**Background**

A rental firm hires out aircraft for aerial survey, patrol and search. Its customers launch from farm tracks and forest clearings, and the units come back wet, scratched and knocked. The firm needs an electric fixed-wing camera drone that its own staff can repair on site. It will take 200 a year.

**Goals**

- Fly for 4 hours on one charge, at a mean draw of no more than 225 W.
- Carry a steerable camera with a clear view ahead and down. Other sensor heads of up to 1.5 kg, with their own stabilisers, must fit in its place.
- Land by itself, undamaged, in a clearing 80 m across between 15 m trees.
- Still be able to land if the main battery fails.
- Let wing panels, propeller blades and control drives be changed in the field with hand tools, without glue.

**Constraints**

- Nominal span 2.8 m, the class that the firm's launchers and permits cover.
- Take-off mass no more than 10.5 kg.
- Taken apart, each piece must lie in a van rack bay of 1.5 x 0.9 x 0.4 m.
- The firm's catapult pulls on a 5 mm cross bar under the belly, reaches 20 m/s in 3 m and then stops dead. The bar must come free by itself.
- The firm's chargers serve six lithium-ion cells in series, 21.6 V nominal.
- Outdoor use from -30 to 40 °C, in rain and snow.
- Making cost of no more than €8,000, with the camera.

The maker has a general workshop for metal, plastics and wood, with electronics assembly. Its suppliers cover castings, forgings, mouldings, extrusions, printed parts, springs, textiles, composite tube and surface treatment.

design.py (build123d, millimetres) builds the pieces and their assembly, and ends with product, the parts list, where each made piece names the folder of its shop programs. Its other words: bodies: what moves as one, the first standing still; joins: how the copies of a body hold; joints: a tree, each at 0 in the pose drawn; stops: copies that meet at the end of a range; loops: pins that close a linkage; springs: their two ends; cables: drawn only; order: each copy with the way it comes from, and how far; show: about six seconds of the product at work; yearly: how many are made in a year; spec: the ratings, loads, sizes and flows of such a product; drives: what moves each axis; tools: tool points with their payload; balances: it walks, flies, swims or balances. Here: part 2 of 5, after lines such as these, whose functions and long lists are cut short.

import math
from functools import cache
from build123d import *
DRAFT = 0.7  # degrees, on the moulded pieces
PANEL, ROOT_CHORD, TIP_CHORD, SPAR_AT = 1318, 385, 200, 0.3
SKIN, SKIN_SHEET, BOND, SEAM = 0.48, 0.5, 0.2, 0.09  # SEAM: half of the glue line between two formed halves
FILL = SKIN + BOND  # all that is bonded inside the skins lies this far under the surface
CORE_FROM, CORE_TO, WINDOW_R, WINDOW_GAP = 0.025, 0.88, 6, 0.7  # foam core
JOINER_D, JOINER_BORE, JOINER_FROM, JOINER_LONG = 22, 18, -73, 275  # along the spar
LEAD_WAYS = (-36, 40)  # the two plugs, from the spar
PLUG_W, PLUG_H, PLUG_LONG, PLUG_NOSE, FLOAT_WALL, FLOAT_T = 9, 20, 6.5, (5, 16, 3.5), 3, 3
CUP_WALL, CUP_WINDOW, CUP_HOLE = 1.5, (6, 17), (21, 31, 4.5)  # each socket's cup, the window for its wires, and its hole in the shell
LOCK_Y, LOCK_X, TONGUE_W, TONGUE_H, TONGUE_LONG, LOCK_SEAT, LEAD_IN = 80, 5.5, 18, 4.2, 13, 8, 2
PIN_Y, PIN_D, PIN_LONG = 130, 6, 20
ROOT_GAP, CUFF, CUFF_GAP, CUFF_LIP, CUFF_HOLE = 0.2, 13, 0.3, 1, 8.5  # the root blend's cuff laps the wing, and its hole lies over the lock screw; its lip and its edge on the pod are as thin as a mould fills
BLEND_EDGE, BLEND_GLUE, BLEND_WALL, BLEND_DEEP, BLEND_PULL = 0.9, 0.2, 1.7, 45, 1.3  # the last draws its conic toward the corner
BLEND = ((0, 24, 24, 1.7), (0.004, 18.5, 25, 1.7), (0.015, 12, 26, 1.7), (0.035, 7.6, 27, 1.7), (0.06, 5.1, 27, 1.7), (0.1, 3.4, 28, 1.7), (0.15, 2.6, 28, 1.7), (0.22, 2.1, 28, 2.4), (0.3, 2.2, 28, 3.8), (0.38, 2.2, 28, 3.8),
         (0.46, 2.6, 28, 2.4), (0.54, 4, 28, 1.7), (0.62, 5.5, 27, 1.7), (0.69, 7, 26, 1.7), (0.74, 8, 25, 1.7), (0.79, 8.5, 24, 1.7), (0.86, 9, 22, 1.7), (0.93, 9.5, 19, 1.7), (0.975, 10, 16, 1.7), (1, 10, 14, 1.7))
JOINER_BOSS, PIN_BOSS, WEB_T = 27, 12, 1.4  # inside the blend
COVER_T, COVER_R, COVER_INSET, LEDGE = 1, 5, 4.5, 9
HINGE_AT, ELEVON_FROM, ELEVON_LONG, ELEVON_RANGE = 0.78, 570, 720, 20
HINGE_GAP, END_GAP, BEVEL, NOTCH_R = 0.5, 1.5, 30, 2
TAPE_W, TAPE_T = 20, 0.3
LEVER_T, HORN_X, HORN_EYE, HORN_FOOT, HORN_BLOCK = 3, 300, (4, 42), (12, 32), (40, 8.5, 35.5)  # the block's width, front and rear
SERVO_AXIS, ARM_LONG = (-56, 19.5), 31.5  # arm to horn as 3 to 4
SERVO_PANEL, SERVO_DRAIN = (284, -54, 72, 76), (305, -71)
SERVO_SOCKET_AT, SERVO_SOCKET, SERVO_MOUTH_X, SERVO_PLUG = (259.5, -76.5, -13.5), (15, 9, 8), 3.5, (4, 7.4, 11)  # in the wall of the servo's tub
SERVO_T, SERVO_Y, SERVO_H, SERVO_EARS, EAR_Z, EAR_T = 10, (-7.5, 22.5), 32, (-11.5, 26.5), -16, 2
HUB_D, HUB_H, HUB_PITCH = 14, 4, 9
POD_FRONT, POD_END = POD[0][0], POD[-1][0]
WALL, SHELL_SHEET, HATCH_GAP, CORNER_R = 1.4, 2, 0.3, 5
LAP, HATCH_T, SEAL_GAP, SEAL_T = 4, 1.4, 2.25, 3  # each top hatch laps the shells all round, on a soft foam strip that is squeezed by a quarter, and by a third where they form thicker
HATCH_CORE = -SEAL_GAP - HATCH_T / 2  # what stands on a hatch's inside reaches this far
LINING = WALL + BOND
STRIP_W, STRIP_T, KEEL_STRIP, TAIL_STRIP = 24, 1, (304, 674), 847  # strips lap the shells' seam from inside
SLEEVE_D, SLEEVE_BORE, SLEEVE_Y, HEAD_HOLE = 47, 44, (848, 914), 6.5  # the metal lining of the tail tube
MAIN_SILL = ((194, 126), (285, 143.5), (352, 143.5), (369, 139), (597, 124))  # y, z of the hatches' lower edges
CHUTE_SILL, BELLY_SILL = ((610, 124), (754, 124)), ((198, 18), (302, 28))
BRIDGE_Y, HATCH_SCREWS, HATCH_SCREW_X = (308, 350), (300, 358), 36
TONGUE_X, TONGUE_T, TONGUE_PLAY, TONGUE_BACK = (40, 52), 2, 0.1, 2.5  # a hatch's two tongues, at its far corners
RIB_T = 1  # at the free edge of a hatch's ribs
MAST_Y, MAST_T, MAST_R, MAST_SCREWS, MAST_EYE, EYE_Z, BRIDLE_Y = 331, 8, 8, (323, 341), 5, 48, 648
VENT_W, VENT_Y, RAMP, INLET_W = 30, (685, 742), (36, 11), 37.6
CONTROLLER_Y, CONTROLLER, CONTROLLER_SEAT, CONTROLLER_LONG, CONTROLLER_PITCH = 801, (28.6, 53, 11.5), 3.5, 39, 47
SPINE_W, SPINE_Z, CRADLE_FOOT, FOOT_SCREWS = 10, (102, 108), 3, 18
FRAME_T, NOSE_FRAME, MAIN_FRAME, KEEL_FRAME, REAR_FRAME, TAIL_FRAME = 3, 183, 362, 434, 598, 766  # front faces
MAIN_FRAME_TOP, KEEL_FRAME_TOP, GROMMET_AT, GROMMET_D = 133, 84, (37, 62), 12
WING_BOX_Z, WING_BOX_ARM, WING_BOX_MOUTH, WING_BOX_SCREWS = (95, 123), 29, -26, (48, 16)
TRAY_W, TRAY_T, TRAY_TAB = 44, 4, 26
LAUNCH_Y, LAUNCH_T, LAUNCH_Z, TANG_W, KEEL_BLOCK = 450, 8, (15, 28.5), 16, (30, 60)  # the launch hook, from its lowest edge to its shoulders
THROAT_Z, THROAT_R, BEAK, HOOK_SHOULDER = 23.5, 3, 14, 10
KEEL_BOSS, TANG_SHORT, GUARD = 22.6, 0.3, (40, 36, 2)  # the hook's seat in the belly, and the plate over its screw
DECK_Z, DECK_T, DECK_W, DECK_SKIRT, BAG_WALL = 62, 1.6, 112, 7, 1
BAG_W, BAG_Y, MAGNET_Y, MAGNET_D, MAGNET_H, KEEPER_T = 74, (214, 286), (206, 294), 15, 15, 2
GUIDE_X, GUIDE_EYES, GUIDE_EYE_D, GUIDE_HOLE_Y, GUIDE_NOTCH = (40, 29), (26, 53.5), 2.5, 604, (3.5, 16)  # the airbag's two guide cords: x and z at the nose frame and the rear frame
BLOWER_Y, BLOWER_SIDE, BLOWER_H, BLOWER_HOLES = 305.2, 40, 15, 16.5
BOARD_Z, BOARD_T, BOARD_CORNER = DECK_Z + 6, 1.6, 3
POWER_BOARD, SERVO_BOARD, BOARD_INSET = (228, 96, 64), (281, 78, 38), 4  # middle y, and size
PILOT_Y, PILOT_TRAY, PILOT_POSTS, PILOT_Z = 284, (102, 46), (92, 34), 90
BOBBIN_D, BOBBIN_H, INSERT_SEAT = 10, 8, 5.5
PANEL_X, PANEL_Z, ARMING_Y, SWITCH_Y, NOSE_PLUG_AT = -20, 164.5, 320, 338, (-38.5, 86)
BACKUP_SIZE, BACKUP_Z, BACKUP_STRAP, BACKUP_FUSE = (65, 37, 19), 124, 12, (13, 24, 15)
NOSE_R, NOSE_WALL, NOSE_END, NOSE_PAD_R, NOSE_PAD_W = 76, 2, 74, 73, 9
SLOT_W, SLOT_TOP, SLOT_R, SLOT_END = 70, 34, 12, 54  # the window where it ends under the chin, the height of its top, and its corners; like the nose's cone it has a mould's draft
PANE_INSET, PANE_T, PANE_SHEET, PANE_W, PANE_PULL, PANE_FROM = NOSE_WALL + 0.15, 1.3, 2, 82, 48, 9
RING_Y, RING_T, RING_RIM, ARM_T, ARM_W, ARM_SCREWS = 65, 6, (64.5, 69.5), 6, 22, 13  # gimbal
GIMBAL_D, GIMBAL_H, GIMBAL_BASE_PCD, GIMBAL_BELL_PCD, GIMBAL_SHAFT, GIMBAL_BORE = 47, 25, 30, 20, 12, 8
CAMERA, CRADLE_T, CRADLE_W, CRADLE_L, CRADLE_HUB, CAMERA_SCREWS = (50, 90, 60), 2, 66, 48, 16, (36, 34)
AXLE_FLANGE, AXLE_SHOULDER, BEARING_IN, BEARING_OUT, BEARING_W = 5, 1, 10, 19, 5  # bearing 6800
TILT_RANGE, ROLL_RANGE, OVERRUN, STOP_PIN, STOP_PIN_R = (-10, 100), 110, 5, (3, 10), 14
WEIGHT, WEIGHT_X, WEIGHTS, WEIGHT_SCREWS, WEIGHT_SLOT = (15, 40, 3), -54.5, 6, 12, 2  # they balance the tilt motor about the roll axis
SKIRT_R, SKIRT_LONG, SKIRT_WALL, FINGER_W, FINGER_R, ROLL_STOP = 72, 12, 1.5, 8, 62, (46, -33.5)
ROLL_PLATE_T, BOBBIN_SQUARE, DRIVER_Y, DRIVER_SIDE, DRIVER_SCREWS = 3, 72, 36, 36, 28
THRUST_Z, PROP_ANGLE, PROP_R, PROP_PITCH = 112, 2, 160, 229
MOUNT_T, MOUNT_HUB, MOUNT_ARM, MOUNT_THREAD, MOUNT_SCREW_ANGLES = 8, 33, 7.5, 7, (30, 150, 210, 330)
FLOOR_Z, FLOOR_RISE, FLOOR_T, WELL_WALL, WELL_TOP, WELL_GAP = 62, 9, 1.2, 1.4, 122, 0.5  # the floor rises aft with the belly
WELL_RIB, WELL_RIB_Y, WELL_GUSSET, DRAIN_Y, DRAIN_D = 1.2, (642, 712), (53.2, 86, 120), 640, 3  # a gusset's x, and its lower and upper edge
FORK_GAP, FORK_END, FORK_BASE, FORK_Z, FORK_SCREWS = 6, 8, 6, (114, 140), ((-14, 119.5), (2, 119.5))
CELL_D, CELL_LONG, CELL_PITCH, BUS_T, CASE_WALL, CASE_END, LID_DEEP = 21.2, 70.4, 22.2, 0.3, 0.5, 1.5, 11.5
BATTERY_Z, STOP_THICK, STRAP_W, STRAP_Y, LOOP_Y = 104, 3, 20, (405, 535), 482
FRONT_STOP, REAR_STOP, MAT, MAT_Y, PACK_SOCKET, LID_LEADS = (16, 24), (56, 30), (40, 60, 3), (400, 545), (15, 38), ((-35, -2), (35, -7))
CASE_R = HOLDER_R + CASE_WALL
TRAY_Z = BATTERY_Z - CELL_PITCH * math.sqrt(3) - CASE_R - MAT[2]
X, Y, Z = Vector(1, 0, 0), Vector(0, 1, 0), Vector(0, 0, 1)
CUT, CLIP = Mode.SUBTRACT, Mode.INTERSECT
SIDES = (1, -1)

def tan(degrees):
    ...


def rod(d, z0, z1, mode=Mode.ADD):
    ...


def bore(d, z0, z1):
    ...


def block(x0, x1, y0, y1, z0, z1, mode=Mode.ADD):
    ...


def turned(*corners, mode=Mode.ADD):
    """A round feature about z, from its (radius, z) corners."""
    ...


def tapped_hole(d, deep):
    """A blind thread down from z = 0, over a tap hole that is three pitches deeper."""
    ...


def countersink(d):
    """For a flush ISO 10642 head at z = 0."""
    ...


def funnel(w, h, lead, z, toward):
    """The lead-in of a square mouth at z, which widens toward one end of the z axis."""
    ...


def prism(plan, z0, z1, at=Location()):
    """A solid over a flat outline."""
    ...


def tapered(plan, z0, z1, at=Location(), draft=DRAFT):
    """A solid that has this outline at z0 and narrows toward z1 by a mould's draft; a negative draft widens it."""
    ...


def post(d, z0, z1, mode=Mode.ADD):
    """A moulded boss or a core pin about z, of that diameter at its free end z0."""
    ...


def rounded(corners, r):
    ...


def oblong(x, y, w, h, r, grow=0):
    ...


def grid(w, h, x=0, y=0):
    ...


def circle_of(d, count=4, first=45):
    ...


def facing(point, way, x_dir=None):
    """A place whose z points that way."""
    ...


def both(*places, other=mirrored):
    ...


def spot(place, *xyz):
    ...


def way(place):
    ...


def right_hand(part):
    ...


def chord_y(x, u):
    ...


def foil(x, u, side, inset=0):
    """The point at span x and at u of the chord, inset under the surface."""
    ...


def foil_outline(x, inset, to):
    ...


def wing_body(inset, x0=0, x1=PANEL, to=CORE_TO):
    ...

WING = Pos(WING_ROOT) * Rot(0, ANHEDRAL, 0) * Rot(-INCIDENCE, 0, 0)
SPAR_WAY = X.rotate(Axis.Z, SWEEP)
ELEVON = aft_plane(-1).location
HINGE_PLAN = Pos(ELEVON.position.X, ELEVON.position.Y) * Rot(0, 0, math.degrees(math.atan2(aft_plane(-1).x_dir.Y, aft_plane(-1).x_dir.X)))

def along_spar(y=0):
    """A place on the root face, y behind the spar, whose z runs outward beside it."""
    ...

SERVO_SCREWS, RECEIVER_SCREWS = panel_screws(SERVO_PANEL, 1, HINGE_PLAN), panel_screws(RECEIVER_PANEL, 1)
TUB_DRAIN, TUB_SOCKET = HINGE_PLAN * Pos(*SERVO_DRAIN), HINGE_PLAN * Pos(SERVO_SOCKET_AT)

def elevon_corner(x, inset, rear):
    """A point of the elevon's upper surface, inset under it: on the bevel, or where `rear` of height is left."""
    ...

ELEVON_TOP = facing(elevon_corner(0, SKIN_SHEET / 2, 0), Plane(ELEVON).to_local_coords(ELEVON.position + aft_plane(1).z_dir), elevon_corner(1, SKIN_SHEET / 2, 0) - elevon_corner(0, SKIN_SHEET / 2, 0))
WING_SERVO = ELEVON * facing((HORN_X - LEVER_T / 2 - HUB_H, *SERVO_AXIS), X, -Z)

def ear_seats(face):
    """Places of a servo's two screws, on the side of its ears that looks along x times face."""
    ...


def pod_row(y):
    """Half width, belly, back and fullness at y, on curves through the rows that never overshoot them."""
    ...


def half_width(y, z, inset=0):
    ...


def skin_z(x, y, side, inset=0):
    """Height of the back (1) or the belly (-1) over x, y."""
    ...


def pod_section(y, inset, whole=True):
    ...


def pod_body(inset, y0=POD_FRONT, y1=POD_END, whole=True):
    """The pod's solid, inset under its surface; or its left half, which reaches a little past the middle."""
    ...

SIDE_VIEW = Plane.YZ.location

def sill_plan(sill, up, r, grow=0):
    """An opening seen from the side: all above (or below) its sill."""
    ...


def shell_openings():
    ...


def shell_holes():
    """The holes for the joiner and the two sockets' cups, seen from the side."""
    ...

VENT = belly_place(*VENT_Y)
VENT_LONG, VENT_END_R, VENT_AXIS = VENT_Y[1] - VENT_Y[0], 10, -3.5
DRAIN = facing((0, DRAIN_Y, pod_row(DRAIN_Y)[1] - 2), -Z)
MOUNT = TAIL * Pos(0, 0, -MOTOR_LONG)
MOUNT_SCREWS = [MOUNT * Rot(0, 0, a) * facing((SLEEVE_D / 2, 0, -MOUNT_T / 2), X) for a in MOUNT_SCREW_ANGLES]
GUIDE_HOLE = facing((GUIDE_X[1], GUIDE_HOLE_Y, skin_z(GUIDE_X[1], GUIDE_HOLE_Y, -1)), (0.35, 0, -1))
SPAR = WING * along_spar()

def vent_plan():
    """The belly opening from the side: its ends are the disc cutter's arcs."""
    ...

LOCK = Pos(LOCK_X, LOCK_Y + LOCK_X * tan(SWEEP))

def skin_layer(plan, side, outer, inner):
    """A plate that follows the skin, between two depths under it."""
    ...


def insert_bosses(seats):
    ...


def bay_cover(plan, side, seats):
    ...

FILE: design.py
@cache
def make_left_servo_frame():
    """A tub between both skins, with the servo's two posts; the socket of the wing's harness is bonded through its wall."""
    outline, (long, w, high) = HINGE_PLAN * oblong(*SERVO_PANEL, WINDOW_R + 1), SERVO_SOCKET
    with BuildPart() as frame:
        add(prism(HINGE_PLAN * oblong(*SERVO_PANEL, COVER_R + 1.2, 1.2 - LEDGE), -20, 20))
        add(prism(HINGE_PLAN * oblong(*SERVO_PANEL, COVER_R, -LEDGE), -20, 20), mode=CUT)
        with Locations(*(WING_SERVO * seat for seat in ear_seats(-1))):
            rod(7, -EAR_T, -20)
        with Locations(TUB_SOCKET):
            block(-5, 0, -w / 2 - 1.5, w / 2 + 1.5, -6, high + 1.5)
            block(0, long / 2, -w / 2 - 1.5, w / 2 + 1.5, -6, 0)
        add(wing_body(FILL + 0.6), mode=CLIP)
        add(skin_layer(outline, -1, FILL, FILL + 1.2))
        add(skin_layer(outline, 1, FILL, FILL + 1.2).cut(prism(HINGE_PLAN * oblong(*SERVO_PANEL, COVER_R + 0.5, 0.5 - LEDGE), 0, 20)))
        insert_bosses(SERVO_SCREWS)
        with Locations(*(WING_SERVO * seat for seat in ear_seats(-1))):
            bore(3.5, -EAR_T, -EAR_T - 6)
        with Locations(TUB_SOCKET):
            block(-long / 2 - 0.1, long / 2 + 0.1, -w / 2 - 0.1, w / 2 + 0.1, 0, high + 0.2, CUT)
        with Locations(TUB_DRAIN):
            bore(DRAIN_D, -30, -8)
    return frame.part


def make_right_servo_frame():
    return right_hand(make_left_servo_frame())


@cache
def make_left_servo_cover():
    with BuildPart() as cover:
        add(bay_cover(HINGE_PLAN * oblong(*SERVO_PANEL, COVER_R), 1, SERVO_SCREWS))
        add(prism(oblong(HORN_X, SERVO_AXIS[0] - 3, LEVER_T + 2, 38, 2), 15, 50, ELEVON), mode=CUT)
    return cover.part


def make_right_servo_cover():
    return right_hand(make_left_servo_cover())


def horn_pocket():
    w, front, rear = HORN_BLOCK
    return oblong(HORN_X, (front + rear) / 2, w, rear - front, 3, BOND / 2)


def make_horn_block():
    """The horn's hard point: bonded to both skins of the elevon."""
    (w, front, rear), top = HORN_BLOCK, [elevon_corner(HORN_X + HORN_BLOCK[0] / 2, SKIN_SHEET + 0.1, rear) for rear in (0, 2.5)]
    with BuildPart() as hard:
        add(prism(rounded([(top[0].Y, SKIN_SHEET), (top[1].Y, SKIN_SHEET), *((p.Y, p.Z) for p in top[::-1])], 0), -w / 2, w / 2, Plane.YZ.location))
        add(prism(oblong(0, (front + rear) / 2, w, rear - front, 3), 0, 30), mode=CLIP)
        block(-LEVER_T / 2 - 0.15, LEVER_T / 2 + 0.15, HORN_FOOT[0] - 0.3, HORN_FOOT[1] + 0.3, 0, 30, CUT)
        for side in SIDES:
            add(prism(oblong(side * (w / 4 + 1), (front + rear) / 2, 9, rear - front - 9, 3), 0, 30), mode=CUT)
    return hard.part


@cache
def make_left_elevon_core():
    sections = []
    for x in (0, ELEVON_LONG):
        front, rear = elevon_corner(x, SKIN_SHEET + 0.1, 0), elevon_corner(x, SKIN_SHEET + 0.1, 2.5)
        sections.append(Wire.make_polygon([(x, HINGE_GAP + SKIN_SHEET * tan(BEVEL), SKIN_SHEET), front, rear, (x, rear.Y, SKIN_SHEET)]))
    with BuildPart() as core:
        add(Solid.make_loft(sections, ruled=True))
        add(prism(horn_pocket(), 0, 30), mode=CUT)
    return core.part


def make_right_elevon_core():
    return right_hand(make_left_elevon_core())


def make_elevon_lower_skin():
    root, tip = (Plane(ELEVON).to_local_coords(foil(x, 1, -1)) for x in (0, PANEL))
    tail = [root.Y + (tip.Y - root.Y) * (x - root.X) / (tip.X - root.X) for x in (0, ELEVON_LONG)]
    with BuildPart() as skin:
        with BuildSketch():
            Polygon((0, HINGE_GAP), (ELEVON_LONG, HINGE_GAP), (ELEVON_LONG, tail[1]), (0, tail[0]), align=None)
        extrude(amount=SKIN_SHEET / 2, both=True)
    return skin.part


def make_elevon_upper_skin():
    flat = lambda p: tuple(Plane(ELEVON_TOP).to_local_coords(p))[:2]
    corners = [elevon_corner(x, SKIN_SHEET / 2, rear) for x, rear in ((0, 0), (ELEVON_LONG, 0), (ELEVON_LONG, SKIN_SHEET + 0.3), (0, SKIN_SHEET + 0.3))]
    front, slope = elevon_corner(HORN_X, SKIN_SHEET / 2, 0), (corners[3] - corners[0]) / (corners[3].Y - corners[0].Y)
    ends = [flat(front + slope * (y - front.Y)) for y in HORN_FOOT]
    with BuildPart() as skin:
        with BuildSketch():
            Polygon(*map(flat, corners), align=None)
            SlotCenterPoint((Vector(ends[0]) + Vector(ends[1])) / 2, ends[1], LEVER_T + 1.2, mode=CUT)
        extrude(amount=SKIN_SHEET / 2, both=True)
    return skin.part


def make_hinge_tape():
    """Aramid tape under the hinge line."""
    with BuildPart() as tape:
        Box(ELEVON_LONG, TAPE_W, TAPE_T)
    return tape.part


def make_elevon_horn():
    front, rear = HORN_FOOT
    with BuildPart() as horn:
        with BuildSketch():
            Polygon((front, SKIN_SHEET), (rear, SKIN_SHEET), (rear, 11), (HORN_EYE[0] + 3, HORN_EYE[1] + 2.5), (HORN_EYE[0] - 3, HORN_EYE[1] - 2.5), (front, 17), align=None)
            with Locations(HORN_EYE):
                Circle(4.5)
                Circle(2.5 / 2, mode=CUT)
            with Locations(((front + rear) / 2, 7)):
                Circle(3, mode=CUT)  # keys the glue
        extrude(amount=LEVER_T / 2, both=True)
    return horn.part


def lever(long, tip_d, eye_d=0):
    """An arm along x that two screws hold on a servo's hub."""
    hub, tip = HUB_D / 2 + 1, tip_d / 2
    lean = math.asin((hub - tip) / long)
    flank = lambda x, r, side: (x + r * math.sin(lean), side * r * math.cos(lean))
    with BuildPart() as arm:
        with BuildSketch():
            with BuildLine():
                ThreePointArc(flank(0, hub, 1), (-hub, 0), flank(0, hub, -1))
                Line(flank(0, hub, -1), flank(long, tip, -1))
                ThreePointArc(flank(long, tip, -1), (long + tip, 0), flank(long, tip, 1))
                Line(flank(long, tip, 1), flank(0, hub, 1))
            make_face()
        extrude(amount=LEVER_T / 2, both=True)
        with Locations((0, HUB_PITCH / 2), (0, -HUB_PITCH / 2)):
            Hole(2.2 / 2)
        if eye_d:
            with Locations((long, 0)):
                Hole(eye_d / 2)
    return arm.part


def make_servo_arm():
    return lever(ARM_LONG, 8, 2.5)


# ======== Pod pieces


@cache
def make_left_shell():
    with BuildPart() as shell:
        add(pod_body(0, whole=False))
        block(-5, SEAM, 0, POD_END + 5, -5, 200, CUT)
        add(pod_body(WALL, POD_FRONT - 2, POD_END + 2, False), mode=CUT)
        for plan in (*shell_openings(), *shell_holes()):
            add(prism(plan, -5, 90, SIDE_VIEW), mode=CUT)
        add(Pos(-5) * Solid.extrude(vent_plan(), (5 + VENT_W / 2, 0, 0)), mode=CUT)
        with Locations((0, LAUNCH_Y)):
            bore(KEEL_BOSS + 2 * BOND, 0, TRAY_Z)
        with Locations(DRAIN):
            bore(DRAIN_D, 0, -8)
        with Locations(GUIDE_HOLE):
            bore(DRAIN_D, 2, -4)
        with Locations(*(s for s in MOUNT_SCREWS if s.position.X > 0)):
            bore(HEAD_HOLE, 3, -2)  # the heads bear on the sleeve
    return shell.part


def make_right_shell():
    return right_hand(make_left_shell())


FAIRING = along_spar()  # its own z is the way that the wing slides off it, and that it leaves its mould
OUTWARD = SPAR_WAY / SPAR_WAY.X


def blend_ribs():
    """Round the root section: along both sides, and in a fan behind the trailing edge. Each rib has its place along that run, a point, the way out from it, the blend's spread and its wall."""
    def on(u, side, spread, wall):
        return side * math.sqrt(u), foil(0, u, side), foil(0, u, side, -1) - foil(0, u, side), spread, wall

    def behind(angle):
        out = Y.rotate(Axis.X, angle)
        return -angle, Vector(0, chord_y(0, 1)) + SKIN * out, out, (upper[-1][3] + lower[-1][3] + (upper[-1][3] - lower[-1][3]) * out.Z) / 2, BLEND_WALL

    upper, lower = [on(u, 1, spread, wall) for u, spread, _, wall in BLEND], [on(u, -1, spread, BLEND_WALL) for u, _, spread, _ in BLEND]
    return [*lower[:0:-1], *upper], [behind(angle) for angle in range(90, -91, -30)]


def blend_corners(point, out, spread):
    """The three corners (span, height) of a curve that leaves the cuff's lip along the wing and runs out along the pod."""
    def pod_at(height):
        span = 0
        for _ in range(6):
            p = spot(WING, *(point + span * OUTWARD + height * out))
            span -= p.X - half_width(p.Y, p.Z, -BLEND_GLUE - BLEND_EDGE)
        return span

    lip, end, slope = CUFF_GAP + CUFF_LIP + CUFF * tan(DRAFT), pod_at(spread), pod_at(spread + 0.5) - pod_at(spread - 0.5)
    knee = lip + (CUFF - end) * tan(DRAFT)
    return Vector(CUFF, lip), Vector(end + slope * (knee - spread), knee), Vector(end, spread)


@cache
def blend_body(hollow=False):
    """The root blend as a solid that reaches into the pod, or the room inside it."""
    def rib(point, out, spread, wall):
        a, b, c = blend_corners(point, out, spread)
        curve = lambda t: (a * (1 - t) ** 2 + b * 2 * BLEND_PULL * t * (1 - t) + c * t**2) / (1 + 2 * (BLEND_PULL - 1) * t * (1 - t))
        near, corner, far = a.X + ROOT_GAP, BLEND_PULL * (b.X + ROOT_GAP), c.X + ROOT_GAP
        start = hollow * near / (near - corner + math.sqrt(corner**2 - near * far))  # the room begins behind the root face, a wall further in
        marks = [curve(start + (1 - start) * k / 4) - hollow * Vector(BLEND_WALL, wall) for k in range(5)]
        return [point + p.X * OUTWARD + p.Y * out for p in (*marks, Vector(-BLEND_DEEP - hollow, marks[-1].Y + 1))]

    runs = [([place for place, *_ in run], [rib(*rest) for _, *rest in run]) for run in blend_ribs()]
    rings = [Wire([Edge.make_spline([marks[k] for marks in ribs], parameters=places) for places, ribs in runs]) for k in range(6)]
    faces = [*Shell.make_loft(rings[:5]).faces(), *Shell.make_loft(rings[4:], ruled=True).faces(), Face(rings[0]), Face(rings[-1])]
    return Solid(Shell(faces)).fix()


@cache
def blend_seat():
    """The pod's flank with its glue line, as the wing sees it."""
    return WING.inverse() * pod_body(-BLEND_GLUE, 170, 690, False)


def hatch_rim_room():
    return WING.inverse() * pod_body(-SEAL_GAP - HATCH_T - 1, 330, 430, False).intersect(prism(sill_plan(MAIN_SILL, True, CORNER_R, LAP + 0.5), 0, 90, SIDE_VIEW)).solid()


def cup(y):
    return tapered(oblong(0, 0, PLUG_W, PLUG_H, 2.5, FLOAT_WALL + 0.1 + CUP_WALL), -PLUG_LONG - CUP_WALL, 4, along_spar(y), -DRAFT)


@cache
def blend_hollow():
    """What the mould's core takes out from the pod's side, between the bosses of joiner and pin, the cups and the webs."""
    with BuildPart() as hollow:
        add(blend_body(True))
        for y, d in ((0, JOINER_BOSS), (PIN_Y, PIN_BOSS)):
            with Locations(along_spar(y)):
                post(d, -25, 10, CUT)
        for y in (0, LOCK_Y - TONGUE_W / 2, LOCK_Y + TONGUE_W / 2, PIN_Y):
            add(tapered(oblong(0, 0, WEB_T, 120, 0), -25, 10, along_spar(y), -DRAFT), mode=CUT)
        for y in LEAD_WAYS:
            add(cup(y), mode=CUT)
    return hollow.part


@cache
def blend_sockets():
    """What the mould's cavity takes out from the wing's side: the cuff's mouth, the two cups with their windows, and the pin's hole."""
    mouth = [Pos(span * OUTWARD) * foil_outline(0, -gap, 1 + gap / ROOT_CHORD) for span, gap in ((-ROOT_GAP, CUFF_GAP), (CUFF + 1, CUFF_GAP + (CUFF + 1) * tan(DRAFT)))]
    with BuildPart() as sockets:
        add(Solid.make_loft(mouth, ruled=True))
        add(tapered(oblong(0, 0, TONGUE_W, TONGUE_H, 0), -4, TONGUE_LONG - LEAD_IN / 2, along_spar(LOCK_Y)), mode=CUT)
        with Locations(along_spar(LOCK_Y)):
            narrow = LEAD_IN + 2 * (TONGUE_LONG - LEAD_IN / 2 + 4) * tan(DRAFT)
            add(funnel(TONGUE_W - narrow, TONGUE_H - narrow, LEAD_IN / 4, TONGUE_LONG - LEAD_IN / 4, -1), mode=CUT)
        for y in LEAD_WAYS:
            add(tapered(oblong(0, 0, PLUG_W, PLUG_H, 0, FLOAT_WALL), -PLUG_LONG, 4, along_spar(y), -DRAFT))
            add(prism(oblong(0, 0, *CUP_WINDOW, 1), -PLUG_LONG - CUP_WALL, -PLUG_LONG, along_spar(y)))
        with Locations(along_spar(PIN_Y)):
            rod(PIN_D + 0.2, -PIN_LONG, 3)
            turned((0, -PIN_D / 2 - LEAD_IN), (PIN_D / 2 + LEAD_IN + 3, 3), (0, 3))
    return sockets.part


@cache
def root_fairing():
    """Runs the wing smoothly into the pod; its tongue locks the wing, and the floors of its two cups take the plugs' push."""
    with BuildPart() as fairing:
        add(blend_body())
        add(blend_seat(), mode=CUT)
        for y in LEAD_WAYS:
            add(cup(y))
        add(blend_hollow(), mode=CUT)
        add(hatch_rim_room(), mode=CUT)
        add(blend_sockets(), mode=CUT)
        with Locations(along_spar()):
            bore(JOINER_D + BOND, -40, 20)
        with Locations(LOCK):
            bore(5, -TONGUE_H, TONGUE_H)
            bore(CUFF_HOLE, LOCK_SEAT, 40)
    return fairing.part


def make_left_root_fairing():
    with BuildPart() as fairing:
        with Locations(FAIRING.inverse()):
            add(root_fairing())
    return fairing.part


def make_right_root_fairing():
    return right_hand(make_left_root_fairing())


def frame_plan(y, inset=LINING):
    """The inside of the shells at a frame, in the frame's own plane."""
    tight = min((y, y + FRAME_T), key=lambda at: pod_row(at)[0])
    return facing((0, tight, 0), -Y, X).inverse() * Face(pod_section(tight, inset))


def keel_notch(y):
    add(oblong(0, 0, STRIP_W + 4, 120, 0) - frame_plan(y, LINING + STRIP_T + BOND), mode=CUT)


def round_holes(d, *points):
    with Locations(*points):
        Circle(d / 2, mode=CUT)


def routed_slot(w, h, x, y):
    """A slot whose corners keep the router's radius."""
    with Locations((x, y)):
        RectangleRounded(w, h, 1.6, mode=CUT)


def make_nose_frame():
    with BuildPart() as frame:
        with BuildSketch():
            add(frame_plan(NOSE_FRAME))
            round_holes(3.4, *grid(BOBBIN_SQUARE, BOBBIN_SQUARE, 0, NOSE_R))
            round_holes(44, (0, NOSE_R))
            round_holes(GUIDE_EYE_D, *((side * GUIDE_X[0], GUIDE_EYES[0]) for side in SIDES))
            round_holes(30, (0, NOSE_R - 45), (50, NOSE_R + 6))
            for side in SIDES:
                routed_slot(BACKUP_STRAP + 4, 3.4, 0, BACKUP_Z + side * (BACKUP_SIZE[1] / 2 + 1.2))
        extrude(amount=FRAME_T)
    return frame.part


WING_BOX_SEATS = [facing((x, MAIN_FRAME, z), Y) for x, z in grid(*WING_BOX_SCREWS, 0, sum(WING_BOX_Z) / 2)]


def make_main_frame():
    with BuildPart() as frame:
        with BuildSketch():
            add(frame_plan(MAIN_FRAME))
            keel_notch(MAIN_FRAME)
            with Locations((0, MAIN_FRAME_TOP + 50)):
                Rectangle(200, 100, mode=CUT)
            round_holes(4.5, *((s.position.X, s.position.Z) for s in WING_BOX_SEATS))
            routed_slot(TRAY_TAB + 3.4, TRAY_T + 0.2, 0, TRAY_Z - TRAY_T / 2)
            round_holes(22, (49, 76), (-49, 76), (0, 79))
            round_holes(12, (0, 34))
            round_holes(24, *((x * 66, SPAR.position.Z + 1) for x in SIDES))  # the joiners pass
        extrude(amount=FRAME_T)
    return frame.part


def battery_plan(grow=0):
    """The battery's section: a hexagon round its cells."""
    corners = [(2 * CELL_PITCH * math.cos(k * math.pi / 3), 2 * CELL_PITCH * math.sin(k * math.pi / 3)) for k in range(6)]
    return Face(rounded(corners, 0).outer_wire().offset_2d(CASE_R + grow))


def make_keel_frame():
    """Backs up the launch hook, and keeps the battery from sliding aside."""
    with BuildPart() as frame:
        with BuildSketch() as plan:
            add(frame_plan(KEEL_FRAME))
            keel_notch(KEEL_FRAME)
            with Locations((0, KEEL_FRAME_TOP + 50)):
                Rectangle(200, 100, mode=CUT)
            add(Pos(0, BATTERY_Z) * battery_plan(MAT[2] - 1), mode=CUT)
            routed_slot(TRAY_W + 3.4, 10, 0, TRAY_Z - TRAY_T + 5)
            round_holes(11, (49, 66), (-49, 66))
        extrude(amount=FRAME_T)
    return frame.part


def make_rear_frame():
    """Of metal: it takes the battery's weight at launch and the rear bridle's pull, and walls the dry bays off from the parachute's bay and the cooling air."""
    with BuildPart() as frame:
        with BuildSketch():
            add(frame_plan(REAR_FRAME))
            keel_notch(REAR_FRAME)
            for side in SIDES:
                middle = Pos(side * (sum(TONGUE_X) / 2 + 1), skin_z(sum(TONGUE_X) / 2 + 1, REAR_FRAME, 1, WALL))
                add(middle * Face(Wire.make_circle(TONGUE_X[1] - TONGUE_X[0])) - frame_plan(REAR_FRAME, WALL + TONGUE_T + 1.5), mode=CUT)  # for the hatch's tongues
            round_holes(GUIDE_EYE_D, *((side * GUIDE_X[1], GUIDE_EYES[1]) for side in SIDES))
            routed_slot(TRAY_TAB + 3.4, TRAY_T + 0.2, 0, TRAY_Z - TRAY_T / 2)
            round_holes(4.5, *FORK_SCREWS)
            round_holes(GROMMET_D, *((x * GROMMET_AT[0], GROMMET_AT[1]) for x in SIDES))
            round_holes(4, *((s.position.X, s.position.Z) for s in BAY_EARS))  # a key reaches the servos' screws
        extrude(amount=FRAME_T)
    return frame.part


def make_tail_frame():
    """Open for the cooling air; its bar steadies the tip of the controller's cradle."""
    low, high = SPINE_Z
    with BuildPart() as frame:
        with BuildSketch():
            add(frame_plan(TAIL_FRAME))
            with BuildSketch(mode=CUT) as windows:
                add(frame_plan(TAIL_FRAME, LINING + 5))
                with Locations((0, (low + high) / 2)):
                    Rectangle(100, high - low + 7, mode=CUT)
                fillet([v for v in windows.vertices() if abs(v.X) > 1], 3)
            routed_slot(SPINE_W + 2, high - low + 0.4, 0, (low + high) / 2)
        extrude(amount=FRAME_T)
    return frame.part


def make_tail_liner():
    """A ring with two strips, which lap the tail's upper and lower seam."""
    front = TAIL_FRAME + FRAME_T
    with BuildPart() as liner:
        block(-50, 50, front, front + 6, 50, 170)
        block(-STRIP_W * 0.4, STRIP_W * 0.4, front, TAIL_STRIP, 50, 170)
        add(pod_body(LINING), mode=CLIP)
        add(pod_body(LINING + STRIP_T), mode=CUT)
    return liner.part


SLEEVE = facing((0, SLEEVE_Y[0], THRUST_Z), Y, X)


def make_tail_sleeve():
    """Bonded into the tail tube: it laps both seams, takes the motor mount's screws metal on metal, and spreads the motor's load and heat."""
    with BuildPart() as sleeve:
        add(tube(SLEEVE_D, SLEEVE_BORE, SLEEVE_Y[1] - SLEEVE_Y[0]))
        with Locations(*(SLEEVE.inverse() * s for s in MOUNT_SCREWS)):
            bore(3.4, 1, -3)
    return sleeve.part


TRAY = Pos(0, LAUNCH_Y, TRAY_Z - TRAY_T)
LAUNCH = facing((0, LAUNCH_Y, 0), X, Y)
TANG_TOP = facing((0, TRAY_Z - TRAY_T - TANG_SHORT, 0), Y)


def make_battery_tray():
    front, rear = MAIN_FRAME + FRAME_T - LAUNCH_Y, REAR_FRAME - LAUNCH_Y
    with BuildPart() as tray:
        with BuildSketch() as plan:
            with Locations((0, (front + rear) / 2)):
                Rectangle(TRAY_TAB, rear - front + 2 * FRAME_T)
                Rectangle(TRAY_W, rear - front - 3.4)
            fillet([v for v in plan.vertices() if abs(abs(v.X) - TRAY_TAB / 2) < 0.01 and front < v.Y < rear], 1.6)
            round_holes(5.5, (0, 0))
            round_holes(24, *((0, y) for y in (-55, 45, 80, 115)))
        extrude(amount=TRAY_T)
        with Locations((0, 0, TRAY_T)):
            countersink(5)
    return tray.part


def make_launch_hook():
    """The catapult's cross bar pushes in its throat, and drops out aft when the carriage stops. Its tang goes in from outside until its shoulders meet the keel block, which takes any blow from below."""
    (low, seat), top, half = LAUNCH_Z, TANG_TOP.position.Y, TANG_W / 2
    with BuildPart() as hook:
        with BuildSketch() as plan:
            Polygon((half, top), (-half, top), (-half, seat), (-HOOK_SHOULDER, seat), (-HOOK_SHOULDER, low), (BEAK, low), (BEAK, THROAT_Z), (HOOK_SHOULDER, THROAT_Z), (HOOK_SHOULDER, seat), (half, seat), align=None)
            with Locations((BEAK, THROAT_Z)):
                SlotOverall(2 * BEAK + 2, 2 * THROAT_R, mode=CUT)
            fillet(plan.vertices().group_by(Axis.Y)[0].sort_by(Axis.X)[0], 8)
            fillet(plan.vertices().group_by(Axis.X)[-1], 2.5)
        extrude(amount=LAUNCH_T / 2, both=True)
        with Locations(TANG_TOP):
            tapped_hole(5, 14)
    return hook.part


def make_screw_guard():
    """Lies on the tray, between the hook's screw and the cells."""
    return plain_pad(*GUARD)


def make_keel_block():
    """Bonded between tray and belly, it spreads the hook's push over both; its boss fills the belly's hole, and its strip laps the seam"""
    (w, long), front, top = KEEL_BLOCK, KEEL_FRAME + FRAME_T, TRAY_Z - TRAY_T
    with BuildPart() as keel:
        block(-w / 2, w / 2, front, front + long, 0, top)
        add(prism(oblong(0, front + long - 18, w - 12, 24, 4), 0, top), mode=CUT)
        add(Solid.make_box(STRIP_W, KEEL_STRIP[1] - KEEL_STRIP[0], 70).moved(Pos(-STRIP_W / 2, KEEL_STRIP[0])).cut(pod_body(LINING + STRIP_T, KEEL_STRIP[0] - 4, KEEL_STRIP[1] + 4)))
        add(pod_body(LINING, KEEL_STRIP[0] - 6, KEEL_STRIP[1] + 6), mode=CLIP)
        with Locations((0, LAUNCH_Y)):
            rod(KEEL_BOSS, LAUNCH_Z[1], top)
            block(-LAUNCH_T / 2 - 0.2, LAUNCH_T / 2 + 0.2, -TANG_W / 2 - 0.2, TANG_W / 2 + 0.2, 0, top, CUT)
        with Locations(DRAIN):
            bore(DRAIN_D, 0, -8)
    return keel.part


WING_BOX = Pos(0, MAIN_FRAME, WING_BOX_Z[0])

def make_wing_box():
    """Both joiners are bonded into it; it carries the wing's bending across the pod."""
    mouth, out = WING_BOX.inverse() * SPAR * Pos(0, 0, WING_BOX_MOUTH), Vector(way(SPAR).X, way(SPAR).Y).normalized()
    front = Vector(mouth.position.X, mouth.position.Y) + out.cross(Z) * WING_BOX_ARM / 2
    back_x = front.X + front.Y * out.Y / out.X
    half = [(14, -13), (14, 0), (back_x, 0), (front.X, front.Y), (8, front.Y - (front.X - 8) * out.Y / out.X)]
    with BuildPart() as box:
        with BuildSketch() as plan:
            add(rounded([*half, *((-x, y) for x, y in half[::-1])], 0))
            fillet([v for v in plan.vertices() if abs(v.Y + 13) < 0.01], 7)
        extrude(amount=WING_BOX_Z[1] - WING_BOX_Z[0])
        with Locations(*both(mouth)):
            bore(JOINER_D + 0.1, 3, JOINER_FROM - WING_BOX_MOUTH)
        with Locations(*(WING_BOX.inverse() * seat for seat in WING_BOX_SEATS)):
            tapped_hole(4, 8.5)
        with Locations(*((0, y - MAIN_FRAME) for y in MAST_SCREWS)):
            bore(4.5, 0, WING_BOX_Z[1] - WING_BOX_Z[0])
    return box.part


MAST = facing((0, MAST_Y, WING_BOX_Z[1]), X, Y)
MAST_FEET = [facing((y - MAST_Y, 0, 0), -Y) for y in MAST_SCREWS]
MAST_FACES = [facing((0, EYE_Z, side * MAST_T / 2), side * Z) for side in SIDES]


def make_bridle_mast():
    """Anchors the front bridle to the wing box; its eye stands clear of the skin."""
    front, rear = (y - MAST_Y + 5 * side for y, side in zip(MAST_SCREWS, (-1, 1)))
    with BuildPart() as mast:
        with BuildSketch():
            with BuildLine():
                Polyline((-MAST_R, EYE_Z), (front, 0), (rear, 0), (MAST_R, EYE_Z))
                ThreePointArc((MAST_R, EYE_Z), (0, EYE_Z + MAST_R), (-MAST_R, EYE_Z))
            make_face()
            round_holes(MAST_EYE, (0, EYE_Z))
        extrude(amount=MAST_T / 2, both=True)
        with Locations(*MAST_FACES):
            turned((0, 0), (MAST_EYE / 2 + 0.8, 0), (0, -MAST_EYE / 2 - 0.8), mode=CUT)
        with Locations(*MAST_FEET):
            tapped_hole(4, 8.5)
    return mast.part


def hatch_plan(sill, up, y0, y1, gap):
    return (sill_plan(sill, up, CORNER_R, -gap) & oblong((y0 + y1) / 2, 80, y1 - y0 - 2 * gap, 400, 0)).face()


def pod_near(inset, y0, y1):
    return pod_body(inset, y0 - 24, y1 + 24)


def shell_patch(plan, y0, y1, outer=0, inner=WALL + 0.1):
    """A plate that follows the pod, between two depths under its surface."""
    return pod_near(outer, y0, y1).intersect(prism(plan, -90, 90, SIDE_VIEW)).solid().cut(pod_near(inner, y0, y1)).solid()


def flush_patch(sill, up, y0, y1, gap):
    """What the opening takes from the shells, between y0 and y1, less the gap round it."""
    return shell_patch(hatch_plan(sill, up, y0, y1, gap), y0, y1)


def hatch(sill, y0, y1):
    """Lies over its opening like a shingle, so that rain runs off outside the sill."""
    return shell_patch(hatch_plan(sill, True, y0, y1, -LAP), y0, y1, -SEAL_GAP - HATCH_T, -SEAL_GAP)


def hatch_seal(sill, y0, y1):
    """A foam strip, stuck under a hatch's rim and drawn as thick as it is when free; it bears on the shells' smooth outside."""
    with BuildPart() as seal:
        add(shell_patch(hatch_plan(sill, True, y0, y1, -LAP), y0, y1, -SEAL_GAP, SEAL_T - SEAL_GAP))
        add(prism(hatch_plan(sill, True, y0, y1, 0), -90, 90, SIDE_VIEW), mode=CUT)
        if sill is CHUTE_SILL:
            add(prism(oblong(BRIDLE_Y, CHUTE_SILL[0][1], 24, 4 * LAP, 0), 40, 70, SIDE_VIEW), mode=CUT)  # the front bridle passes; this bay is drained
    return seal.part


def sill_z(sill, y):
    (y0, z0), (y1, z1) = next(pair for pair in zip(sill, sill[1:]) if y <= pair[1][0])
    return z0 + (z1 - z0) * (y - y0) / (y1 - y0)


def under_hatch(plan, z, y0, y1):
    """A drafted rib or boss that has this outline at its lowest, z, and ends in the hatch's wall."""
    return tapered(plan, z, 175, draft=-DRAFT).intersect(pod_near(HATCH_CORE, y0, y1)).solid()


def guide_ribs(sill, *stations):
    """Ribs that reach down inside the sill: they centre a hatch, and keep its sides from spreading off the seal."""
    for y in stations:
        z = sill_z(sill, y)
        for side in SIDES:
            add(under_hatch(oblong(side * (half_width(y, z, WALL + 0.4) - 3), y, 6, RIB_T, 0), z - 3, y, y))


def tongue_column(y, aft, side):
    """The drafted room of one tongue, which runs on past the hatch's end."""
    (inner, outer), back = TONGUE_X, TONGUE_BACK + HATCH_T
    return tapered(oblong(side * (inner + outer) / 2, y + aft * (16 - back), outer - inner, 32, 0), skin_z(outer, y + aft * LAP, 1, WALL + TONGUE_T) - 2, 175, draft=-DRAFT)


def tongue_gap(y, aft):
    """The room over the tongues, which the shells' edge enters; it widens toward the hatch's end."""
    roof = Solid.make_loft([Pos(0, aft * run) * pod_section(y + aft * LAP, 0.1 - SEAL_GAP - run * tan(2 * DRAFT)) for run in (-LAP - TONGUE_BACK, 19)], ruled=True)
    return roof.cut(pod_near(WALL + TONGUE_PLAY, y, y)).solid()


def hatch_tongues(y, aft):
    """They follow the shells' inside at the hatch's far corners and hook under it, which holds that end down on its seal."""
    for side in SIDES:
        tongue = tongue_column(y, aft, side).intersect(pod_near(HATCH_CORE, y, y)).solid().cut(pod_near(WALL + TONGUE_PLAY + TONGUE_T, y, y), prism(oblong(0, y + aft * (LAP + 20), 160, 40, 0), 100, 180))
        add(tongue.cut(tongue_gap(y, aft)))


HATCH_SEATS = [Pos(side * HATCH_SCREW_X, y, round(skin_z(HATCH_SCREW_X, y, 1) - 2, 1)) for y in HATCH_SCREWS for side in SIDES]
FRONT_BAY, BATTERY_BAY, CHUTE_BAY = (MAIN_SILL[0][0], BRIDGE_Y[0]), (BRIDGE_Y[1], MAIN_SILL[-1][0]), (CHUTE_SILL[0][0], CHUTE_SILL[1][0])


def screw_wells(seats):
    with BuildPart() as wells:
        with Locations(*seats):
            rod(3.4, -3, 0)
            post(6.5, 0, 15)
    return wells.part


def hatch_bosses(seats):
    """Two screws draw the near corners down until these stand on the roof bridge."""
    for x, y, z in (seat.position for seat in seats):
        add(under_hatch(Pos(x, y) * Face(Wire.make_circle(4.8)), z - 2, y, y))
    add(screw_wells(seats), mode=CUT)


ARMING, BACKUP_SWITCH = (Pos(PANEL_X, y, PANEL_Z) for y in (ARMING_Y, SWITCH_Y))


def make_roof_bridge():
    """Bonded across the pod and round the mast: it holds the arming socket and the backup switch, and takes both hatches' screws."""
    with BuildPart() as bridge:
        for k, (x, y, z) in enumerate(seat.position for seat in HATCH_SEATS):
            end, inward = BRIDGE_Y[k // 2], SIDES[k // 2]
            block(x - 4.5, x + 4.5, y - inward * 4.5, end + inward * 5, z - 10, z - 2)
            block(x - 4.5, x + 4.5, end + inward * 0.5, end + inward * 5, z - 2, 170)
        block(-MAST_T / 2 - 2, MAST_T / 2 + 2, BRIDGE_Y[0] + 4, BRIDGE_Y[1] - 4, PANEL_Z - 6, 170)
        add(pod_body(WALL / 2, BRIDGE_Y[0] - 20, BRIDGE_Y[1] + 20), mode=CLIP)
        add(flush_patch(MAIN_SILL, True, *BRIDGE_Y, BOND / 2))
        with Locations(ARMING, BACKUP_SWITCH):
            block(-11, 11, -7, 7, -8, 0)
            block(-8.1, 8.1, -4.4, 4.4, -9, 3, CUT)
        block(-MAST_T / 2 - 0.15, MAST_T / 2 + 0.15, MAST_Y - MAST_R - 1.8, MAST_Y + MAST_R + 2.4, 140, 170, CUT)
        with Locations(*HATCH_SEATS):
            bore(4, -2, -10)
    return bridge.part


def make_front_hatch():
    with BuildPart() as lid:
        add(hatch(MAIN_SILL, *FRONT_BAY))
        guide_ribs(MAIN_SILL, 276)
        hatch_tongues(FRONT_BAY[0], -1)
        hatch_bosses(HATCH_SEATS[:2])
    return lid.part


def make_battery_hatch():
    with BuildPart() as lid:
        add(hatch(MAIN_SILL, *BATTERY_BAY))
        guide_ribs(MAIN_SILL, 382, 450, 512)
        hatch_tongues(BATTERY_BAY[1], 1)
        hatch_bosses(HATCH_SEATS[2:])
    return lid.part


MAGNET_SEATS = [Pos(0, y, pod_row(y)[1] + 6) for y in MAGNET_Y]


def make_airbag_cover():
    """Two release magnets hold it, and let go when the blower starts; it stays on the bag's underside."""
    with BuildPart() as cover:
        add(flush_patch(BELLY_SILL, False, BELLY_SILL[0][0], BELLY_SILL[1][0], HATCH_GAP))
        for side in SIDES:
            add(prism(oblong(side * GUIDE_X[0], BELLY_SILL[1][0], GUIDE_NOTCH[0], 2 * GUIDE_NOTCH[1], 1), 0, 40), mode=CUT)  # the guide cords come out
        with Locations(*MAGNET_SEATS):
            rod(MAGNET_D - 3, -KEEPER_T, -5)
    return cover.part


def board_posts(board):
    y, w, long = board
    return [Pos(a, b, BOARD_Z) for a, b in grid(w - 2 * BOARD_INSET, long - 2 * BOARD_INSET, 0, y)]


BOARD_POSTS = board_posts(POWER_BOARD) + board_posts(SERVO_BOARD)
TRAY_POSTS = [Pos(x, y, PILOT_Z) for x, y in grid(*PILOT_POSTS, 0, PILOT_Y)]
BLOWER = Pos(0, BLOWER_Y, DECK_Z - DECK_T - BLOWER_H)
BLOWER_SCREWS = [BLOWER * Pos(x, x) for x in (-BLOWER_HOLES, BLOWER_HOLES)]
MAGNET_LEAD = (-50, 222)
RADIO, PILOT_RECEIVER = Pos(-38, 333, DECK_Z), Pos(38, 326, DECK_Z)
BACKUP = facing((0, NOSE_FRAME + FRAME_T, BACKUP_Z), Y, X)
NOSE_PLUG = facing((NOSE_PLUG_AT[0], NOSE_FRAME + FRAME_T + PLUG_W / 2, NOSE_PLUG_AT[1]), X, Y)


def bag_plan(grow=0):
    return oblong(0, sum(BAG_Y) / 2, BAG_W, BAG_Y[1] - BAG_Y[0], 8 + grow, grow)


def bag_room():
    return tapered(bag_plan(-BAG_WALL), pod_row(BAG_Y[0])[1], DECK_Z - DECK_T)


def deck_pockets():
    """What is sunk into the deck from above: the blower's pocket, which opens into the airbag's well, its two inserts' holes, and the hollows over the magnets."""
    with BuildPart() as pockets:
        add(tapered(oblong(0, -0.5, BLOWER_SIDE + 0.4, BLOWER_SIDE + 1.4, 2), 0, BLOWER_H + DECK_T + 1, BLOWER, -DRAFT))
        for seat in MAGNET_SEATS:
            add(tapered(oblong(0, seat.position.Y, MAGNET_D - 1, MAGNET_D - 1, 3), seat.position.Z + MAGNET_H + DECK_T, DECK_Z + 1, draft=-DRAFT))
        with Locations(*BLOWER_SCREWS):
            rod(3.5, 1, -5.5)
    return pockets.part


def make_equipment_deck():
    """Between the first two frames: boards and radios above, the airbag's well below, and a pocket for its blower."""
    front, rear, under = NOSE_FRAME + FRAME_T, MAIN_FRAME, DECK_Z - DECK_T
    plan = lambda inset: oblong(0, (front + rear) / 2, DECK_W, rear - front, 3 - inset, -inset)
    with BuildPart() as deck:
        add(tapered(bag_plan(), pod_row(BAG_Y[0])[1], under, draft=-DRAFT))
        add(pod_body(WALL + 0.6, BAG_Y[0] - 10, BAG_Y[1] + 10), mode=CLIP)
        add(tapered(plan(0), DECK_Z, under - DECK_SKIRT).cut(tapered(plan(1.4), under - DECK_SKIRT, under)))
        add(tapered(oblong(0, 0, BLOWER_SIDE, BLOWER_SIDE, 3, DECK_T), -DECK_T, BLOWER_H + 0.5, BLOWER, -DRAFT))
        for seat in MAGNET_SEATS:
            add(tapered(oblong(0, seat.position.Y, MAGNET_D + 2.6, MAGNET_D + 2.6, 4), seat.position.Z + 7, under + 0.5, draft=-DRAFT))
        with Locations(*BLOWER_SCREWS):
            post(6.5, -7, -1)
        add(bag_room(), mode=CUT)
        add(deck_pockets(), mode=CUT)
        with Locations(*MAGNET_SEATS):
            post(MAGNET_D + 0.1, MAGNET_H, 0, CUT)
        with Locations(*BOARD_POSTS):
            post(7, 0, DECK_Z - BOARD_Z)
            bore(3.5, 0, -INSERT_SEAT)
        with Locations(*TRAY_POSTS):
            post(8, 0, DECK_Z - PILOT_Z)
            bore(4, 0, -INSERT_SEAT)
            post(4.8, -INSERT_SEAT, under - PILOT_Z, CUT)
        with Locations((*MAGNET_LEAD, under)):
            bore(5, -1, 3)  # the magnets' lead
    return deck.part


def make_autopilot_tray():
    with BuildPart() as tray:
        with BuildSketch():
            RectangleRounded(*PILOT_TRAY, 5)
            round_holes(3.4, *grid(*PILOT_POSTS))
            round_holes(14, (37, 0), (-37, 0))
        extrude(amount=2)
    return tray.part


def board_blank(board):
    _, w, long = board
    with BuildPart() as blank:
        with BuildSketch():
            RectangleRounded(w, long, BOARD_CORNER)
            round_holes(2.7, *grid(w - 2 * BOARD_INSET, long - 2 * BOARD_INSET))
        extrude(amount=BOARD_T)
    return blank.part


def make_power_board():
    return board_blank(POWER_BOARD)


def make_servo_board():
    return board_blank(SERVO_BOARD)


CONTROLLER_AT = facing((0, CONTROLLER_Y, SPINE_Z[1] + CONTROLLER[2] + 0.3), -Z, X)
CONTROLLER_SCREWS = [CONTROLLER_AT * facing((0, side * CONTROLLER_PITCH / 2, CONTROLLER_SEAT), -Z) for side in SIDES]
FOOT_SEATS = [MOUNT * facing((side * FOOT_SCREWS / 2, 0, -MOUNT_T - CRADLE_FOOT), -Z) for side in SIDES]


def make_controller_cradle():
    """Holds the controller in the cooling air, ahead of the motor; all go in and out through the tail as one unit."""
    (low, high), rear = SPINE_Z, MOUNT.position.Y - MOUNT_T
    with BuildPart() as cradle:
        block(-SPINE_W / 2, SPINE_W / 2, TAIL_FRAME - 1, rear, low, high)
        with Locations(facing((0, TAIL_FRAME - 2, (low + high) / 2), Y, X)):
            add(funnel(SPINE_W - 4, high - low - 4, 1, 0, 1))
        block(-FOOT_SCREWS / 2 - 4, FOOT_SCREWS / 2 + 4, rear - CRADLE_FOOT, rear, THRUST_Z - 5, THRUST_Z + 5)
        add(prism(rounded([(rear, high), (rear, THRUST_Z + 5), (rear - CRADLE_FOOT, THRUST_Z + 5), (rear - 24, high)], 0), -2, 2, SIDE_VIEW))
        with Locations(*CONTROLLER_SCREWS):
            rod(7, 0, -9)
            bore(3.5, 0, -6.5)
        with Locations(*FOOT_SEATS):
            bore(3.4, 0, -CRADLE_FOOT)
    return cradle.part


def make_air_inlet():
    """Rims the belly opening; its ramp leads the cooling air in, to pass the controller and the motor and leave round the spinner."""
    (run, rise), front, half = RAMP, -VENT_LONG / 2, VENT_W / 2 - 0.3
    wedge = lambda grow, to: prism(rounded([(front - 3 * grow, 0), (front + to, rise * to / run + grow), (front + to, -3), (front - 3 * grow, -3)], 0), -half - grow, half + grow, VENT * Plane.YZ.location)
    with BuildPart() as inlet:
        add(prism(oblong(0, 5, INLET_W, VENT_LONG + 28, 4), -2, 12, VENT).cut(pod_body(LINING + 1.5, VENT_Y[0] - 24, VENT_Y[1] + 28)))
        add(prism(oblong(0, 4, 2 * half, VENT_LONG - 9, 0), -5, 15, VENT), mode=CUT)
        add(wedge(FLOOR_T, run))
        add(wedge(0, run + 1), mode=CUT)
        add(pod_body(LINING, VENT_Y[0] - 20, VENT_Y[1] + 26), mode=CLIP)
    return inlet.part


# ======== Nose and gimbal pieces

PANE = facing((0, 0, 0), (-Y).rotate(Axis.X, PANE_PULL), X)
RING = facing((0, RING_Y + RING_T, 0), -Y, X)
NOSE_SCREWS = [facing((x, RING_Y + RING_T / 2, z), (x, 0, z)) for x, z in circle_of(2 * NOSE_R)]
MOTOR_ARM_X = CRADLE_W / 2 + GIMBAL_H
BEARING_ARM_X = -CRADLE_W / 2 - AXLE_FLANGE - AXLE_SHOULDER - ARM_T
ARM_SEATS = [facing((x + ARM_T / 2, RING_Y + RING_T, z), Y) for x in (MOTOR_ARM_X, BEARING_ARM_X) for z in (-ARM_SCREWS / 2, ARM_SCREWS / 2)]
ARM_ENDS = [facing((RING_Y, y, ARM_T / 2), X) for y in (-ARM_SCREWS / 2, ARM_SCREWS / 2)]
WEIGHT_HOLES = [(WEIGHT_X, side * WEIGHT_SCREWS / 2) for side in SIDES]
STOP_HOLE = STOP_PIN[0] - 0.03


def dome(inset, end=NOSE_END):
    """A ball ahead of a slight cone, about y, inset under the nose's surface."""
    r = NOSE_R - inset - NOSE_END * tan(DRAFT)
    on = lambda angle: (-r * Y).rotate(Axis.X, -angle)
    side = on(90 - DRAFT)
    corners = [side, (0, end, side.Z + (end - side.Y) * tan(DRAFT)), (0, end, 0), on(0)]
    return Solid.revolve(Face(Wire([Edge.make_three_point_arc(on(0), on(45), side), *map(Edge.make_line, corners, corners[1:])])), 360, Axis.Y)


def window_slot():
    """Rounded at the top, and square under the chin; it clears the camera's widest picture."""
    return tapered(oblong(0, SLOT_TOP - NOSE_R, SLOT_W, 2 * NOSE_R, SLOT_R), -SLOT_END, NOSE_R + 2, Plane.XZ.location, -DRAFT)


@cache
def nose_shell():
    """Four ribs inside it seat on the ring's lugs."""
    pad = NOSE_PAD_R + 0.02 + (NOSE_END - RING_Y) * tan(DRAFT)
    with BuildPart() as ribs:
        for angle in (45, 135, 225, 315):
            add(tapered(oblong(pad + 2, 0, 4, NOSE_PAD_W, 0), -NOSE_END, NOSE_R / 3, Plane.XZ.location * Rot(0, 0, angle), -DRAFT))
    with BuildPart() as nose:
        add(dome(0))
        add(dome(NOSE_WALL, NOSE_END + 1).cut(ribs.part), mode=CUT)
        add(window_slot(), mode=CUT)
    return nose.part


def make_nose():
    with BuildPart() as nose:
        add(nose_shell())
        with Locations(*NOSE_SCREWS):
            bore(3.4, -5, 0)
            countersink(3)
    return nose.part


def make_window():
    """Bonded inside the nose; its own z is the way that it leaves its forming tool."""
    with BuildPart() as window:
        with Locations(PANE.inverse()):
            add(dome(PANE_INSET, NOSE_END + 10))
            add(dome(PANE_INSET + PANE_T, NOSE_END + 11), mode=CUT)
        block(-PANE_W / 2, PANE_W / 2, -120, 120, PANE_FROM, 120, CLIP)
    return window.part


def make_nose_ring():
    """Joins the roll motor to the yoke's arms and to the nose."""
    inner, outer = RING_RIM
    with BuildPart() as ring:
        with BuildSketch() as plan:
            Circle(outer)
            Circle(inner, mode=CUT)
            Circle(GIMBAL_BELL_PCD / 2 + 6)
            Rectangle(2 * inner + 1, ARM_W)
            Rectangle(6, 2 * inner + 1)
            with PolarLocations(NOSE_PAD_R - 3, 4, 45):
                Rectangle(6, 10)
            fillet([v for v in plan.vertices() if math.hypot(v.X, v.Y) < inner + 0.1], 3.2)
            fillet([v for v in plan.vertices() if abs(math.hypot(v.X, v.Y) - outer) < 0.01 and abs(v.Y) > 1], 2.7)
            round_holes(GIMBAL_SHAFT + 0.1, (0, 0))
            round_holes(3.4, *circle_of(GIMBAL_BELL_PCD), *((s.position.X, s.position.Z) for s in ARM_SEATS))
            round_holes(14, (26, 0), (47, 0), (-26, 0))
            round_holes(3, *WEIGHT_HOLES)
        extrude(amount=RING_T)
        with Locations(*(RING.inverse() * s * Pos(0, 0, NOSE_PAD_R - NOSE_R) for s in NOSE_SCREWS)):
            bore(3, 0, -9)
    return ring.part


def make_balance_weight():
    """A stack of these, shifted in their slots, balances the nose about its roll axis."""
    with BuildPart() as weight:
        with BuildSketch():
            RectangleRounded(*WEIGHT[:2], 5)
            with Locations(*((0, y) for _, y in WEIGHT_HOLES)):
                SlotCenterToCenter(WEIGHT_SLOT, 3.6, mode=CUT)
        extrude(amount=WEIGHT[2] / 2, both=True)
    return weight.part


def make_nose_skirt():
    """Reaches into the pod: a labyrinth against rain, and the nose's stop in a landing; its finger ends the roll"""
    inner, outer = RING_RIM[0] + 0.5, RING_RIM[1]
    flare, inside = SKIRT_R - outer, SKIRT_R - SKIRT_WALL
    with BuildPart() as skirt:
        turned((inner, 0), (outer, 0), (SKIRT_R, flare), (SKIRT_R, SKIRT_LONG), (inside, SKIRT_LONG), (inside, flare + 1), (outer - 0.7, 1.8), (inner, 1.8))
        block(-FINGER_W / 2, FINGER_W / 2, -inside - 0.5, -FINGER_R, 1.7, GIMBAL_H + ROLL_PLATE_T + 1)
    return skirt.part
